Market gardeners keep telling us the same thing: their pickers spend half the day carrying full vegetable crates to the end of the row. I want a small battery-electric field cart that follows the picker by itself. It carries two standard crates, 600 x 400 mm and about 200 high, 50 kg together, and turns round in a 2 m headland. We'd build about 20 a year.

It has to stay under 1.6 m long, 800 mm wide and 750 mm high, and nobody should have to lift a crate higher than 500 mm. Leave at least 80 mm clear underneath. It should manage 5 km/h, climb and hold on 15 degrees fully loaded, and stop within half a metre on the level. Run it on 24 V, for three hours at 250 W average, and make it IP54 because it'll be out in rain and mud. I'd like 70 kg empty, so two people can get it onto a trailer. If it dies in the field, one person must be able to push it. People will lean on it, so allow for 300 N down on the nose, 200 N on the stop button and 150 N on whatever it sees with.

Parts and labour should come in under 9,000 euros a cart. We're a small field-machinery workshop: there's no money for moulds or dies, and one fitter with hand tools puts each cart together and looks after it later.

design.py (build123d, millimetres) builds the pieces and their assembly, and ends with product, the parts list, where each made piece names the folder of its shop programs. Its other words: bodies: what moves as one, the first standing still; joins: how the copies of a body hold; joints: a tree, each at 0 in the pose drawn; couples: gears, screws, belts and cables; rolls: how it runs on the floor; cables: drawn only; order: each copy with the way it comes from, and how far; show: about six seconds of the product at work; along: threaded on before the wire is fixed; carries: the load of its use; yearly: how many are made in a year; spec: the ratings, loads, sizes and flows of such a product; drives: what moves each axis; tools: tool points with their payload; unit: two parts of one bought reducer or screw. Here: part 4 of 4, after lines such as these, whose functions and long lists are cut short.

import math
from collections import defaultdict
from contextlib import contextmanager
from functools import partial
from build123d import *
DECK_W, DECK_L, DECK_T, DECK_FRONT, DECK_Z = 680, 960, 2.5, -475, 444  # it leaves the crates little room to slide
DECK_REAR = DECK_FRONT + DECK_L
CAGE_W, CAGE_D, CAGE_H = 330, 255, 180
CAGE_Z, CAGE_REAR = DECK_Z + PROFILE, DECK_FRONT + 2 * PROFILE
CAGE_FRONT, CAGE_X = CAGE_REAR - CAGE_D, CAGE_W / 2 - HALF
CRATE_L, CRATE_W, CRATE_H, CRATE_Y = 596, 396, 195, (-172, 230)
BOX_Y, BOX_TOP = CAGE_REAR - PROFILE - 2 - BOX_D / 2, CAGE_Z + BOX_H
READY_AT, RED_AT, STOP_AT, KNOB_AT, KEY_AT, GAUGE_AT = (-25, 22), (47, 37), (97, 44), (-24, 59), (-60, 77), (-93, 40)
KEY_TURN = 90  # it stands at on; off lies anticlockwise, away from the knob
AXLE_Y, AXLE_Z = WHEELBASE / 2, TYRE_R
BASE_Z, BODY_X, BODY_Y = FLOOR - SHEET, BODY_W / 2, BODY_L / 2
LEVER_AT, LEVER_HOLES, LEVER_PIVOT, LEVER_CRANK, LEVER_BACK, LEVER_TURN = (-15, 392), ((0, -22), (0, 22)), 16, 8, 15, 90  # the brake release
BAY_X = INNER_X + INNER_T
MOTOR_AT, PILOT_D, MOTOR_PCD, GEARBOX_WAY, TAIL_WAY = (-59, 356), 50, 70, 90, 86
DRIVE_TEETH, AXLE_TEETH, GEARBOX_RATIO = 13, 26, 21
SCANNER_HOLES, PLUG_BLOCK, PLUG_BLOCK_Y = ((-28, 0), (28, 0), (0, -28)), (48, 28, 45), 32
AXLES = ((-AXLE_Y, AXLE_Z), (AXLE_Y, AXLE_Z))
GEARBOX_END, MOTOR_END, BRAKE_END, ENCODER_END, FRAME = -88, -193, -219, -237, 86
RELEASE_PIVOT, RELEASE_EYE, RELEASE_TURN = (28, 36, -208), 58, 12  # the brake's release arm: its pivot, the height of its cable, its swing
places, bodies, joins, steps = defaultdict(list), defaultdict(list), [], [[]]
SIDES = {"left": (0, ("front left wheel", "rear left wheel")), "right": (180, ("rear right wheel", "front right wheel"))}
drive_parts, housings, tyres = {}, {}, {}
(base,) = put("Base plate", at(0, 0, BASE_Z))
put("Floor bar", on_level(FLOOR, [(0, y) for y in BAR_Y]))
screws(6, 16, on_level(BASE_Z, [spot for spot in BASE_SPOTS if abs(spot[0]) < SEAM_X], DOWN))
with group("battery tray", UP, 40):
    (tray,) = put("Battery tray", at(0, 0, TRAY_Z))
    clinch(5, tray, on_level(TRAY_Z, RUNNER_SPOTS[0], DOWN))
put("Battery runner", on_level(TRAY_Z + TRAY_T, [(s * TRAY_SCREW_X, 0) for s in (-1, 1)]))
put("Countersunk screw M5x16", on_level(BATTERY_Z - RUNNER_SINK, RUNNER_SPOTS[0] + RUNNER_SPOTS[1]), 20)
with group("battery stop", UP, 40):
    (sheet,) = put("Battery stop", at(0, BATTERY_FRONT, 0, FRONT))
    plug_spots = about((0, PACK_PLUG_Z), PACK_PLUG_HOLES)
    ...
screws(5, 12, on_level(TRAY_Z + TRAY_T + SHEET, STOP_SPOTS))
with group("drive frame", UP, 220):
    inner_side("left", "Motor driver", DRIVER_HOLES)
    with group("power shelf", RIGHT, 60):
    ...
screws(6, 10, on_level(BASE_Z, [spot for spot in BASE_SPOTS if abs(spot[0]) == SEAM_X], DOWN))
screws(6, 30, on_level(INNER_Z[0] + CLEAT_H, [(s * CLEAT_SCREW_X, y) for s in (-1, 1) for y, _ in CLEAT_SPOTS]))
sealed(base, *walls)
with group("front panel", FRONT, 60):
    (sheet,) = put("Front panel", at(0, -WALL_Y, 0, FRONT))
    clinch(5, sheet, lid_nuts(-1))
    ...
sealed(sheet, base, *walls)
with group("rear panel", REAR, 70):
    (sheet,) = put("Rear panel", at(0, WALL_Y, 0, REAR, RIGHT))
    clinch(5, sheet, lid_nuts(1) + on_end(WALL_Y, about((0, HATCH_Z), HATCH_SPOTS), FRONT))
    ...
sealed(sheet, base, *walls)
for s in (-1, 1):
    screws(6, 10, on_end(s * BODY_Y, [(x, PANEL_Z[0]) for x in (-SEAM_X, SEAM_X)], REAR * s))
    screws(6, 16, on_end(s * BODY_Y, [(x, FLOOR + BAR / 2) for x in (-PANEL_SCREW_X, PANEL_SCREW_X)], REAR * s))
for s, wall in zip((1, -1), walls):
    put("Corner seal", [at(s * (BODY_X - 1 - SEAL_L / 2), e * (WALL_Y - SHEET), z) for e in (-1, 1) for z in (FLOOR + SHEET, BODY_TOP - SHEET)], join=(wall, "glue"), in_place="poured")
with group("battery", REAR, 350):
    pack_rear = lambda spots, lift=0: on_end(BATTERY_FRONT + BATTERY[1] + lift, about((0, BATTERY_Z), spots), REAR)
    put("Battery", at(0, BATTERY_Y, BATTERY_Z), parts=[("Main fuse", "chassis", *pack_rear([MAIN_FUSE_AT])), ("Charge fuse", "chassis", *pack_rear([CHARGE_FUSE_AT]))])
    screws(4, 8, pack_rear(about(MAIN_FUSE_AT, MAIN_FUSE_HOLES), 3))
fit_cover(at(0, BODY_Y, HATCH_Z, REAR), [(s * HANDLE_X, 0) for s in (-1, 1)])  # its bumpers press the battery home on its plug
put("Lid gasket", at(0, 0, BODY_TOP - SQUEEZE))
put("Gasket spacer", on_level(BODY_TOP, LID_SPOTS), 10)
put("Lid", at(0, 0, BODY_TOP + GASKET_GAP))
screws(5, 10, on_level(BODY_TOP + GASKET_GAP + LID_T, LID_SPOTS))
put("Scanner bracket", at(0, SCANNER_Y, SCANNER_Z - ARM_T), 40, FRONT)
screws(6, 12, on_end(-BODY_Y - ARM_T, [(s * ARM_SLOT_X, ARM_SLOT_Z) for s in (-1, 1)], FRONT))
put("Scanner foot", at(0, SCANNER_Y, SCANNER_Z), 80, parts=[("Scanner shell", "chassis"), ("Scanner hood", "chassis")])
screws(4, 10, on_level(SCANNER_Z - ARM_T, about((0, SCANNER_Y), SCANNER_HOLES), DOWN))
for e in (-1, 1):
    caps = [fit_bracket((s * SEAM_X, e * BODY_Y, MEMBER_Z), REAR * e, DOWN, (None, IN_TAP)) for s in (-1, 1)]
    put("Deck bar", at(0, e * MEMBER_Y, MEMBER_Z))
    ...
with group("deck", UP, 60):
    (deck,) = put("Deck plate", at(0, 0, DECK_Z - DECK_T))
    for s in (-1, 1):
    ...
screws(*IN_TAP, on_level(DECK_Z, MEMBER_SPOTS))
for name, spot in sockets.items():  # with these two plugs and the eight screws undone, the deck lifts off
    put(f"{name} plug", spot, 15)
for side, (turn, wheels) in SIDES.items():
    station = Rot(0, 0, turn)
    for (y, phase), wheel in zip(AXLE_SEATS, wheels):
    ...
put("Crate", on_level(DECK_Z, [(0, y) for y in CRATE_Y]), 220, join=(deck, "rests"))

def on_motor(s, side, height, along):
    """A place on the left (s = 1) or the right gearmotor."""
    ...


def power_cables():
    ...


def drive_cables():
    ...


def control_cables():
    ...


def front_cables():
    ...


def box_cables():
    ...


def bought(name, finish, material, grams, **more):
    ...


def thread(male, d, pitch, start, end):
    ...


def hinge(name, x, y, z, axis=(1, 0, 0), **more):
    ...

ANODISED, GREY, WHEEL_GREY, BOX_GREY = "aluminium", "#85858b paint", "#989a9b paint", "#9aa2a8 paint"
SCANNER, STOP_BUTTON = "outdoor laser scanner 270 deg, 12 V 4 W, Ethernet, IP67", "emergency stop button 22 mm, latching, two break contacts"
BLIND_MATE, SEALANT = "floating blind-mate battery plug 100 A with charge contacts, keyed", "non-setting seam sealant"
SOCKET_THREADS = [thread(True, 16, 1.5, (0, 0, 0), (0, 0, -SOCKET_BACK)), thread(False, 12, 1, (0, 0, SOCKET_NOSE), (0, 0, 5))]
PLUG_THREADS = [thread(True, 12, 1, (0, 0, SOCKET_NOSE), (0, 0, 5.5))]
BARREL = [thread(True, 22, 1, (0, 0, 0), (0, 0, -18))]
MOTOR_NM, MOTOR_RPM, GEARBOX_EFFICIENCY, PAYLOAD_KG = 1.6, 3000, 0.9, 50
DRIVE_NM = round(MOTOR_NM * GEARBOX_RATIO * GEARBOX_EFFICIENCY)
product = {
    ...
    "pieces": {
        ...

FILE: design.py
        "Isolator": bought("battery isolator switch 100 A 32 V", "red plastic", "PA6-GF30 V0", 130, threads=[thread(True, 22, 1, (0, 0, 0), (0, 0, 16))]),
        "Charge socket": bought("charge socket 29 V 10 A with interlock contact, keyed, with cap, IP67", "black plastic", "PA6-GF30 V0", 25, threads=BARREL),
        "Computer": bought("fanless computer 12 V 15 W with CAN and Ethernet", "black paint", "aluminium 6063-T6", 500),
        "Gyro": bought("gyro and accelerometer module 3.3 V, I2C", "orange plastic", "ABS", 25),
        "Converter": bought("DC-DC converter 24 V to 12 V 60 W, potted", "aluminium", "aluminium A380", 230),
        "Top-hat rail": bought("top-hat rail EN 60715 35 x 7.5, 84 long", "zinc steel", "galvanised steel DX51D", 28),
        "Safety relay": bought("two-channel safety relay 24 V with monitored reset, feedback loop, two instant and two timed contacts, clip-on", "yellow plastic", "PC V0", 230),
        "Key relay": bought("two-pole relay 8 A, coil 24 V with diode, in its clip-on socket", "grey plastic", "PA6 V0", 60),
        "Terminal block": bought("distribution terminal block 24 V 10 A, clip-on", "grey plastic", "PA6 V0", 45),
        "Scanner foot": bought(SCANNER, "black plastic", "PC", 180, threads=[thread(False, 4, 0.7, (x, y, 0), (x, y, 6.5)) for x, y in SCANNER_HOLES]),
        "Scanner shell": bought(SCANNER, "#c4c4c2 paint", "aluminium A380", 170),
        "Scanner hood": bought(SCANNER, "black plastic", "PC", 100),
        "Green button": bought("push button 22 mm 24 V, green", "chrome", "zinc", 30, threads=BARREL),
        "Green cap": bought("push button 22 mm 24 V, green", "#14b09a plastic", "PC", 3),
        "Blue button": bought("push button 22 mm 24 V, blue", "chrome", "zinc", 30, threads=BARREL),
        "Blue cap": bought("push button 22 mm 24 V, blue", "#2560c8 plastic", "PC", 3),
        "White lamp": bought("LED pilot light 22 mm 24 V 20 mA, white", "white plastic", "PC", 18, threads=BARREL),
        "Red lamp": bought("LED pilot light 22 mm 24 V 20 mA, red", "#d0241c plastic", "PC", 18, threads=BARREL),
        "Stop button": bought(STOP_BUTTON, "#e8d020 plastic", "PA6", 30, threads=BARREL),
        "Stop head": bought(STOP_BUTTON, "#dc3c30 plastic", "PA6", 10),
        "Speed selector": bought("sealed potentiometer 10 k with knob", "chrome", "brass C360", 15, threads=[thread(True, 10, 0.75, (0, 0, 0), (0, 0, -18))]),
        "Selector knob": bought("sealed potentiometer 10 k with knob", "black plastic", "ABS", 4),
        "Key switch": bought("key switch 22 mm 24 V 5 A with flag key", "black plastic", "PA6", 25, threads=BARREL),
        "Switch key": bought("key switch 22 mm 24 V 5 A with flag key", "#c8302c plastic", "PA6", 6),
        "Battery gauge": bought("snap-in battery gauge 24 V, IP65", "black plastic", "ABS", 30),
        "Terminal strip": bought("double-deck terminal strip, 12 ways, 24 V 10 A", "grey plastic", "PA6 V0", 84),
        "Ring nut M22": bought("ring nut M22x1", "black plastic", "PA6", 2, threads=[thread(False, 22, 1, (0, 0, 0), (0, 0, 5))]),
        "Selector nut": {"bought": "ISO4035 M10x0.75"},
        "Fuse holder nut": {"bought": "ISO4035 M12x1"},
        "Gland M12": {"bought": "GLAND M12", "finish": "black plastic"},
        "Gland M16": {"bought": "GLAND M16", "finish": "black plastic"},
        "Gland nut M12": bought("gland locknut M12x1.5", "black plastic", "PA6", 1, threads=[thread(False, 12, 1.5, (0, 0, 0), (0, 0, 5))]),
        "Gland nut M16": bought("gland locknut M16x1.5", "black plastic", "PA6", 2, threads=[thread(False, 16, 1.5, (0, 0, 0), (0, 0, 5))]),
        "Stop socket": bought("M12 panel socket, 8 poles, keyed, IP67", "steel", "brass C360", 18, threads=SOCKET_THREADS),
        "Loom socket": bought("M12 panel socket, 12 poles, keyed, IP67", "steel", "brass C360", 18, threads=SOCKET_THREADS),
        "Stop plug": bought("M12 cable plug, 8 poles, keyed, with cord grip, IP67", "black plastic", "PA6", 20, threads=PLUG_THREADS),
        "Loom plug": bought("M12 cable plug, 12 poles, keyed, with cord grip, IP67", "black plastic", "PA6", 20, threads=PLUG_THREADS),
        "Corner seal": bought(SEALANT, "grey rubber", "silicone", 0.8),
        "Box corner seal": bought("paintable seam sealer", BOX_GREY, "silicone", 0.02),
        "Grommet": bought("sealing grommet for a 9 mm hole", "dark grey rubber", "rubber EPDM", 1),
        "Vent patch": bought("self-adhesive polyester vent membrane 24 mm", "black plastic", "PET", 1),
        "Loom saddle": bought("screw-on cable saddle 24 x 27", "black plastic", "PA6", 3),
        "Flat saddle": bought("screw-on flat cable saddle 36 x 9", "black plastic", "PA6", 2),
        "Bumper": {"bought": "FOOT 20x6"},
        "Angle bracket": bought("die-cast angle bracket 30 x 30, slot 8", "#b4b4b8 paint", "aluminium A380", 18),
        "Bracket cap": bought("cover cap for angle bracket 30 x 30", "#26262a plastic", "PA6", 4),
        "Corner cube": bought("three-way cube connector 30", "aluminium", "aluminium A380", 42),
        "Cube plug": bought("cover plug for cube connector 30", "#3a3a3c plastic", "PA6", 1),
        "Slot nut": bought("T-slot nut M6, slot 8", "zinc steel", "steel C45", 8, threads=[thread(False, 6, 1, (0, 0, -0.6), (0, 0, -8))]),
        "Crate": bought("slatted vegetable crate 600 x 400", "maple", "spruce", 900, prop=True),
        "Slot washer": bought("heavy washer DIN 6340 8.4 x 23 x 4", "zinc steel", "steel C45", 11),
        "Post washer": bought("heavy washer DIN 6340 6.4 x 17 x 3", "zinc steel", "steel C45", 5),
        "Washer M6": {"bought": "ISO7089 M6", "finish": "stainless steel"},
        "Gasket spacer": bought("plain spacer 5.3 x 8 x 2", "aluminium", "aluminium 6061-T6", 0.15),
        "Stud M8x25": {"bought": "STUD M8x25"},
        "Lock nut M8": {"bought": "ISO7040 M8"},
        "Standoff": {"bought": "STANDOFF M3x10"},
        "Set screw M6x6": {"bought": "ISO4026 M6x6"},
        "Clinch nut M4": {"bought": "CLINCH M4"},
        "Clinch nut M5": {"bought": "CLINCH M5"},
        "Clinch nut M6": {"bought": "CLINCH M6"},
        "Screw M3x6": {"bought": "ISO7380 M3x6", "finish": "stainless steel"},
        "Screw M4x8": {"bought": "ISO7380 M4x8", "finish": "stainless steel"},
        "Screw M4x10": {"bought": "ISO7380 M4x10", "finish": "stainless steel"},
        "Screw M5x8": {"bought": "ISO7380 M5x8", "finish": "stainless steel"},
        "Screw M5x10": {"bought": "ISO7380 M5x10", "finish": "stainless steel"},
        "Screw M5x12": {"bought": "ISO7380 M5x12", "finish": "stainless steel"},
        "Screw M5x25": {"bought": "ISO7380 M5x25", "finish": "stainless steel"},
        "Screw M6x10": {"bought": "ISO7380 M6x10", "finish": "stainless steel"},
        "Screw M6x12": {"bought": "ISO7380 M6x12", "finish": "stainless steel"},
        "Screw M6x16": {"bought": "ISO7380 M6x16", "finish": "stainless steel"},
        "Screw M6x30": {"bought": "ISO7380 M6x30", "finish": "stainless steel"},
        "Screw M8x20": {"bought": "ISO7380 M8x20", "finish": "stainless steel"},
        "Screw M10x25": {"bought": "ISO7380 M10x25", "finish": "stainless steel"},
        "Countersunk screw M5x16": {"bought": "ISO10642 M5x16", "finish": "stainless steel"},
        "Countersunk screw M6x16": {"bought": "ISO10642 M6x16"},
    },
    "bodies": dict(bodies),
    "joins": joins,
    "joints": [
        *(hinge(f"{side} {part}", s * x, s * MOTOR_AT[0], MOTOR_AT[1]) for side, s in zip(SIDES, (1, -1)) for part, x in (("drive", BAY_X), ("rotor", BAY_X + GEARBOX_END))),
        *(hinge(wheel, s * BODY_X, s * y, AXLE_Z) for (_, wheels), s in zip(SIDES.values(), (1, -1)) for wheel, (y, _) in zip(wheels, AXLES)),
        hinge("release lever", LEVER_AT[0], BODY_Y + LEVER_PIVOT, LEVER_AT[1], (0, 0, 1), range=[0, LEVER_TURN], holds_by=lever),
        *(hinge(f"{side} release", *on_motor(s, *RELEASE_PIVOT), (0, s, 0), range=[0, RELEASE_TURN]) for side, s in zip(SIDES, (1, -1))),
        hinge("key", KEY_AT[0], BOX_Y + KEY_AT[1], BOX_TOP, (0, 0, 1), range=[0, KEY_TURN], holds_by=key_switch),
    ],
    "couples": [
        *({"follows": f"{side} rotor", "drive": f"{side} drive", "ratio": GEARBOX_RATIO, "between": [p["rotor"], p["output"]], "unit": True} for side, p in drive_parts.items()),
        *({"follows": wheel, "drive": f"{side} drive", "between": [sprocket, p["driver"]], "belt": belt}
          for side, p in drive_parts.items() for wheel, sprocket, belt in zip(SIDES[side][1], p["sprockets"], p["chains"])),
        *({"follows": f"{side} release", "drive": "release lever", "ratio": RELEASE_TURN / LEVER_TURN, "cable": True} for side in SIDES),
    ],
    "drives": [{"joint": f"{side} drive", "by": [p["stator"], p["rotor"]], "rated": DRIVE_NM, "peak": 2 * DRIVE_NM, "speed": MOTOR_RPM * 6 / GEARBOX_RATIO, "brake": True}
               for side, p in drive_parts.items()],
    "rolls": {"along": [0, -1, 0], "wheels": [[wheel, tyre] for wheel, tyre in tyres.items()], "driven_by": "front left wheel"},
    "tools": [{"on": deck, "at": [0, sum(CRATE_Y) / 2, DECK_Z], "payload_kg": PAYLOAD_KG}],
    "carries": [{"on": [deck], "newtons": 10 * PAYLOAD_KG}],
    # Rails
    #   24 V traction: battery (40 Ah) with its 100 A fuse - plug - isolator - two contactors in series - motor driver, and back; 16 mm2, 50 A rated, 100 A peak.
    #   24 V control: from behind the isolator through two 3.15 A fuses in the rear panel and the two poles of the key relay to the terminal block. One pole feeds
    #     the converter and the driver's logic, the other the safety relay and the board. With the key off nothing draws current, the contactors are open and the brakes on.
    #   Precharge: from the driver's logic feed through a diode and 47 ohm to its plus stud, 0.6 A at most; the link is full 2 s after the key is turned, before any reset.
    #   24 V safe: the safety relay's timed contacts feed both contactor coils, and close the board's feed to both brakes; 2 A.
    #   12 V: converter, 5 A, to the computer (1.3 A) and the scanner (0.4 A, blue lead). 3.3 V: on the board, 0.5 A, also for the gyro.
    #   Charging: rear socket - plug - 15 A fuse - the battery's own charge port, 29 V 10 A. The traction port stays open to braking current when that port has shut.
    # Stop circuit (category 1)
    #   The stop button's two break contacts, the blue reset button and the key reach the relays by the yellow cable of eight cores, not through the board.
    #   The instant contacts open the driver's quick-stop input and tell the board: the motors ramp down at once, in 0.5 s and 0.4 m on the level.
    #   After those 0.5 s the timed contacts open both contactors and drop the brakes. The contacts of the release lever and the charge socket stop it likewise.
    #   It stays stopped until the blue button is pressed and let go, with both contactors' mirror contacts closed; these come back in the coil cables of four cores.
    # Loads and inputs
    #   Each motor: a driver channel, 30 A steady and 60 A peak, by an orange cable of 3 x 4 mm2 with the Hall leads.
    #   Each encoder: a driver input, grey cable. Each brake: a transistor on the board, 0.5 A, black cable, and a Bowden cable from the release lever.
    #   Scanner: the computer's Ethernet port, blue loop. Gyro: the board's I2C plug. Driver, board and computer share CAN, purple.
    #   Green button, lamps and gauge with two leads each, and the selector with three (3.3 V, ground, white wiper), go to the terminal strip in the box,
    #   then by one twelve-core cable with a plug to the board. There is no fan.
    "cables": power_cables() + drive_cables() + control_cables() + front_cables() + box_cables(),
    "order": steps[0],
    "show": [
        {"move": {"left drive": 360, "right drive": 360}, "seconds": 2},
        {"move": {"left drive": 720, "right drive": 720}, "seconds": 1.5},
        {"move": {"left drive": 0, "right drive": 0}, "seconds": 2.5},
    ],
    "spec": {"size": [None, DECK_REAR - CAGE_FRONT, CAGE_Z + CAGE_H], "grams": 70000, "volts": 24, "watts": 250, "run_hours": 3, "ip": 54,
             "loads": [*({"joint": f"{side} drive", "newton_metres": 2 * DRIVE_NM} for side in SIDES),
                       *({"on": copy, "newtons": newtons, "way": [0, 0, -1]} for copy, newtons in ((nose_rail, 300), ("Stop head-1", 200), ("Scanner hood-1", 150)))]},
}
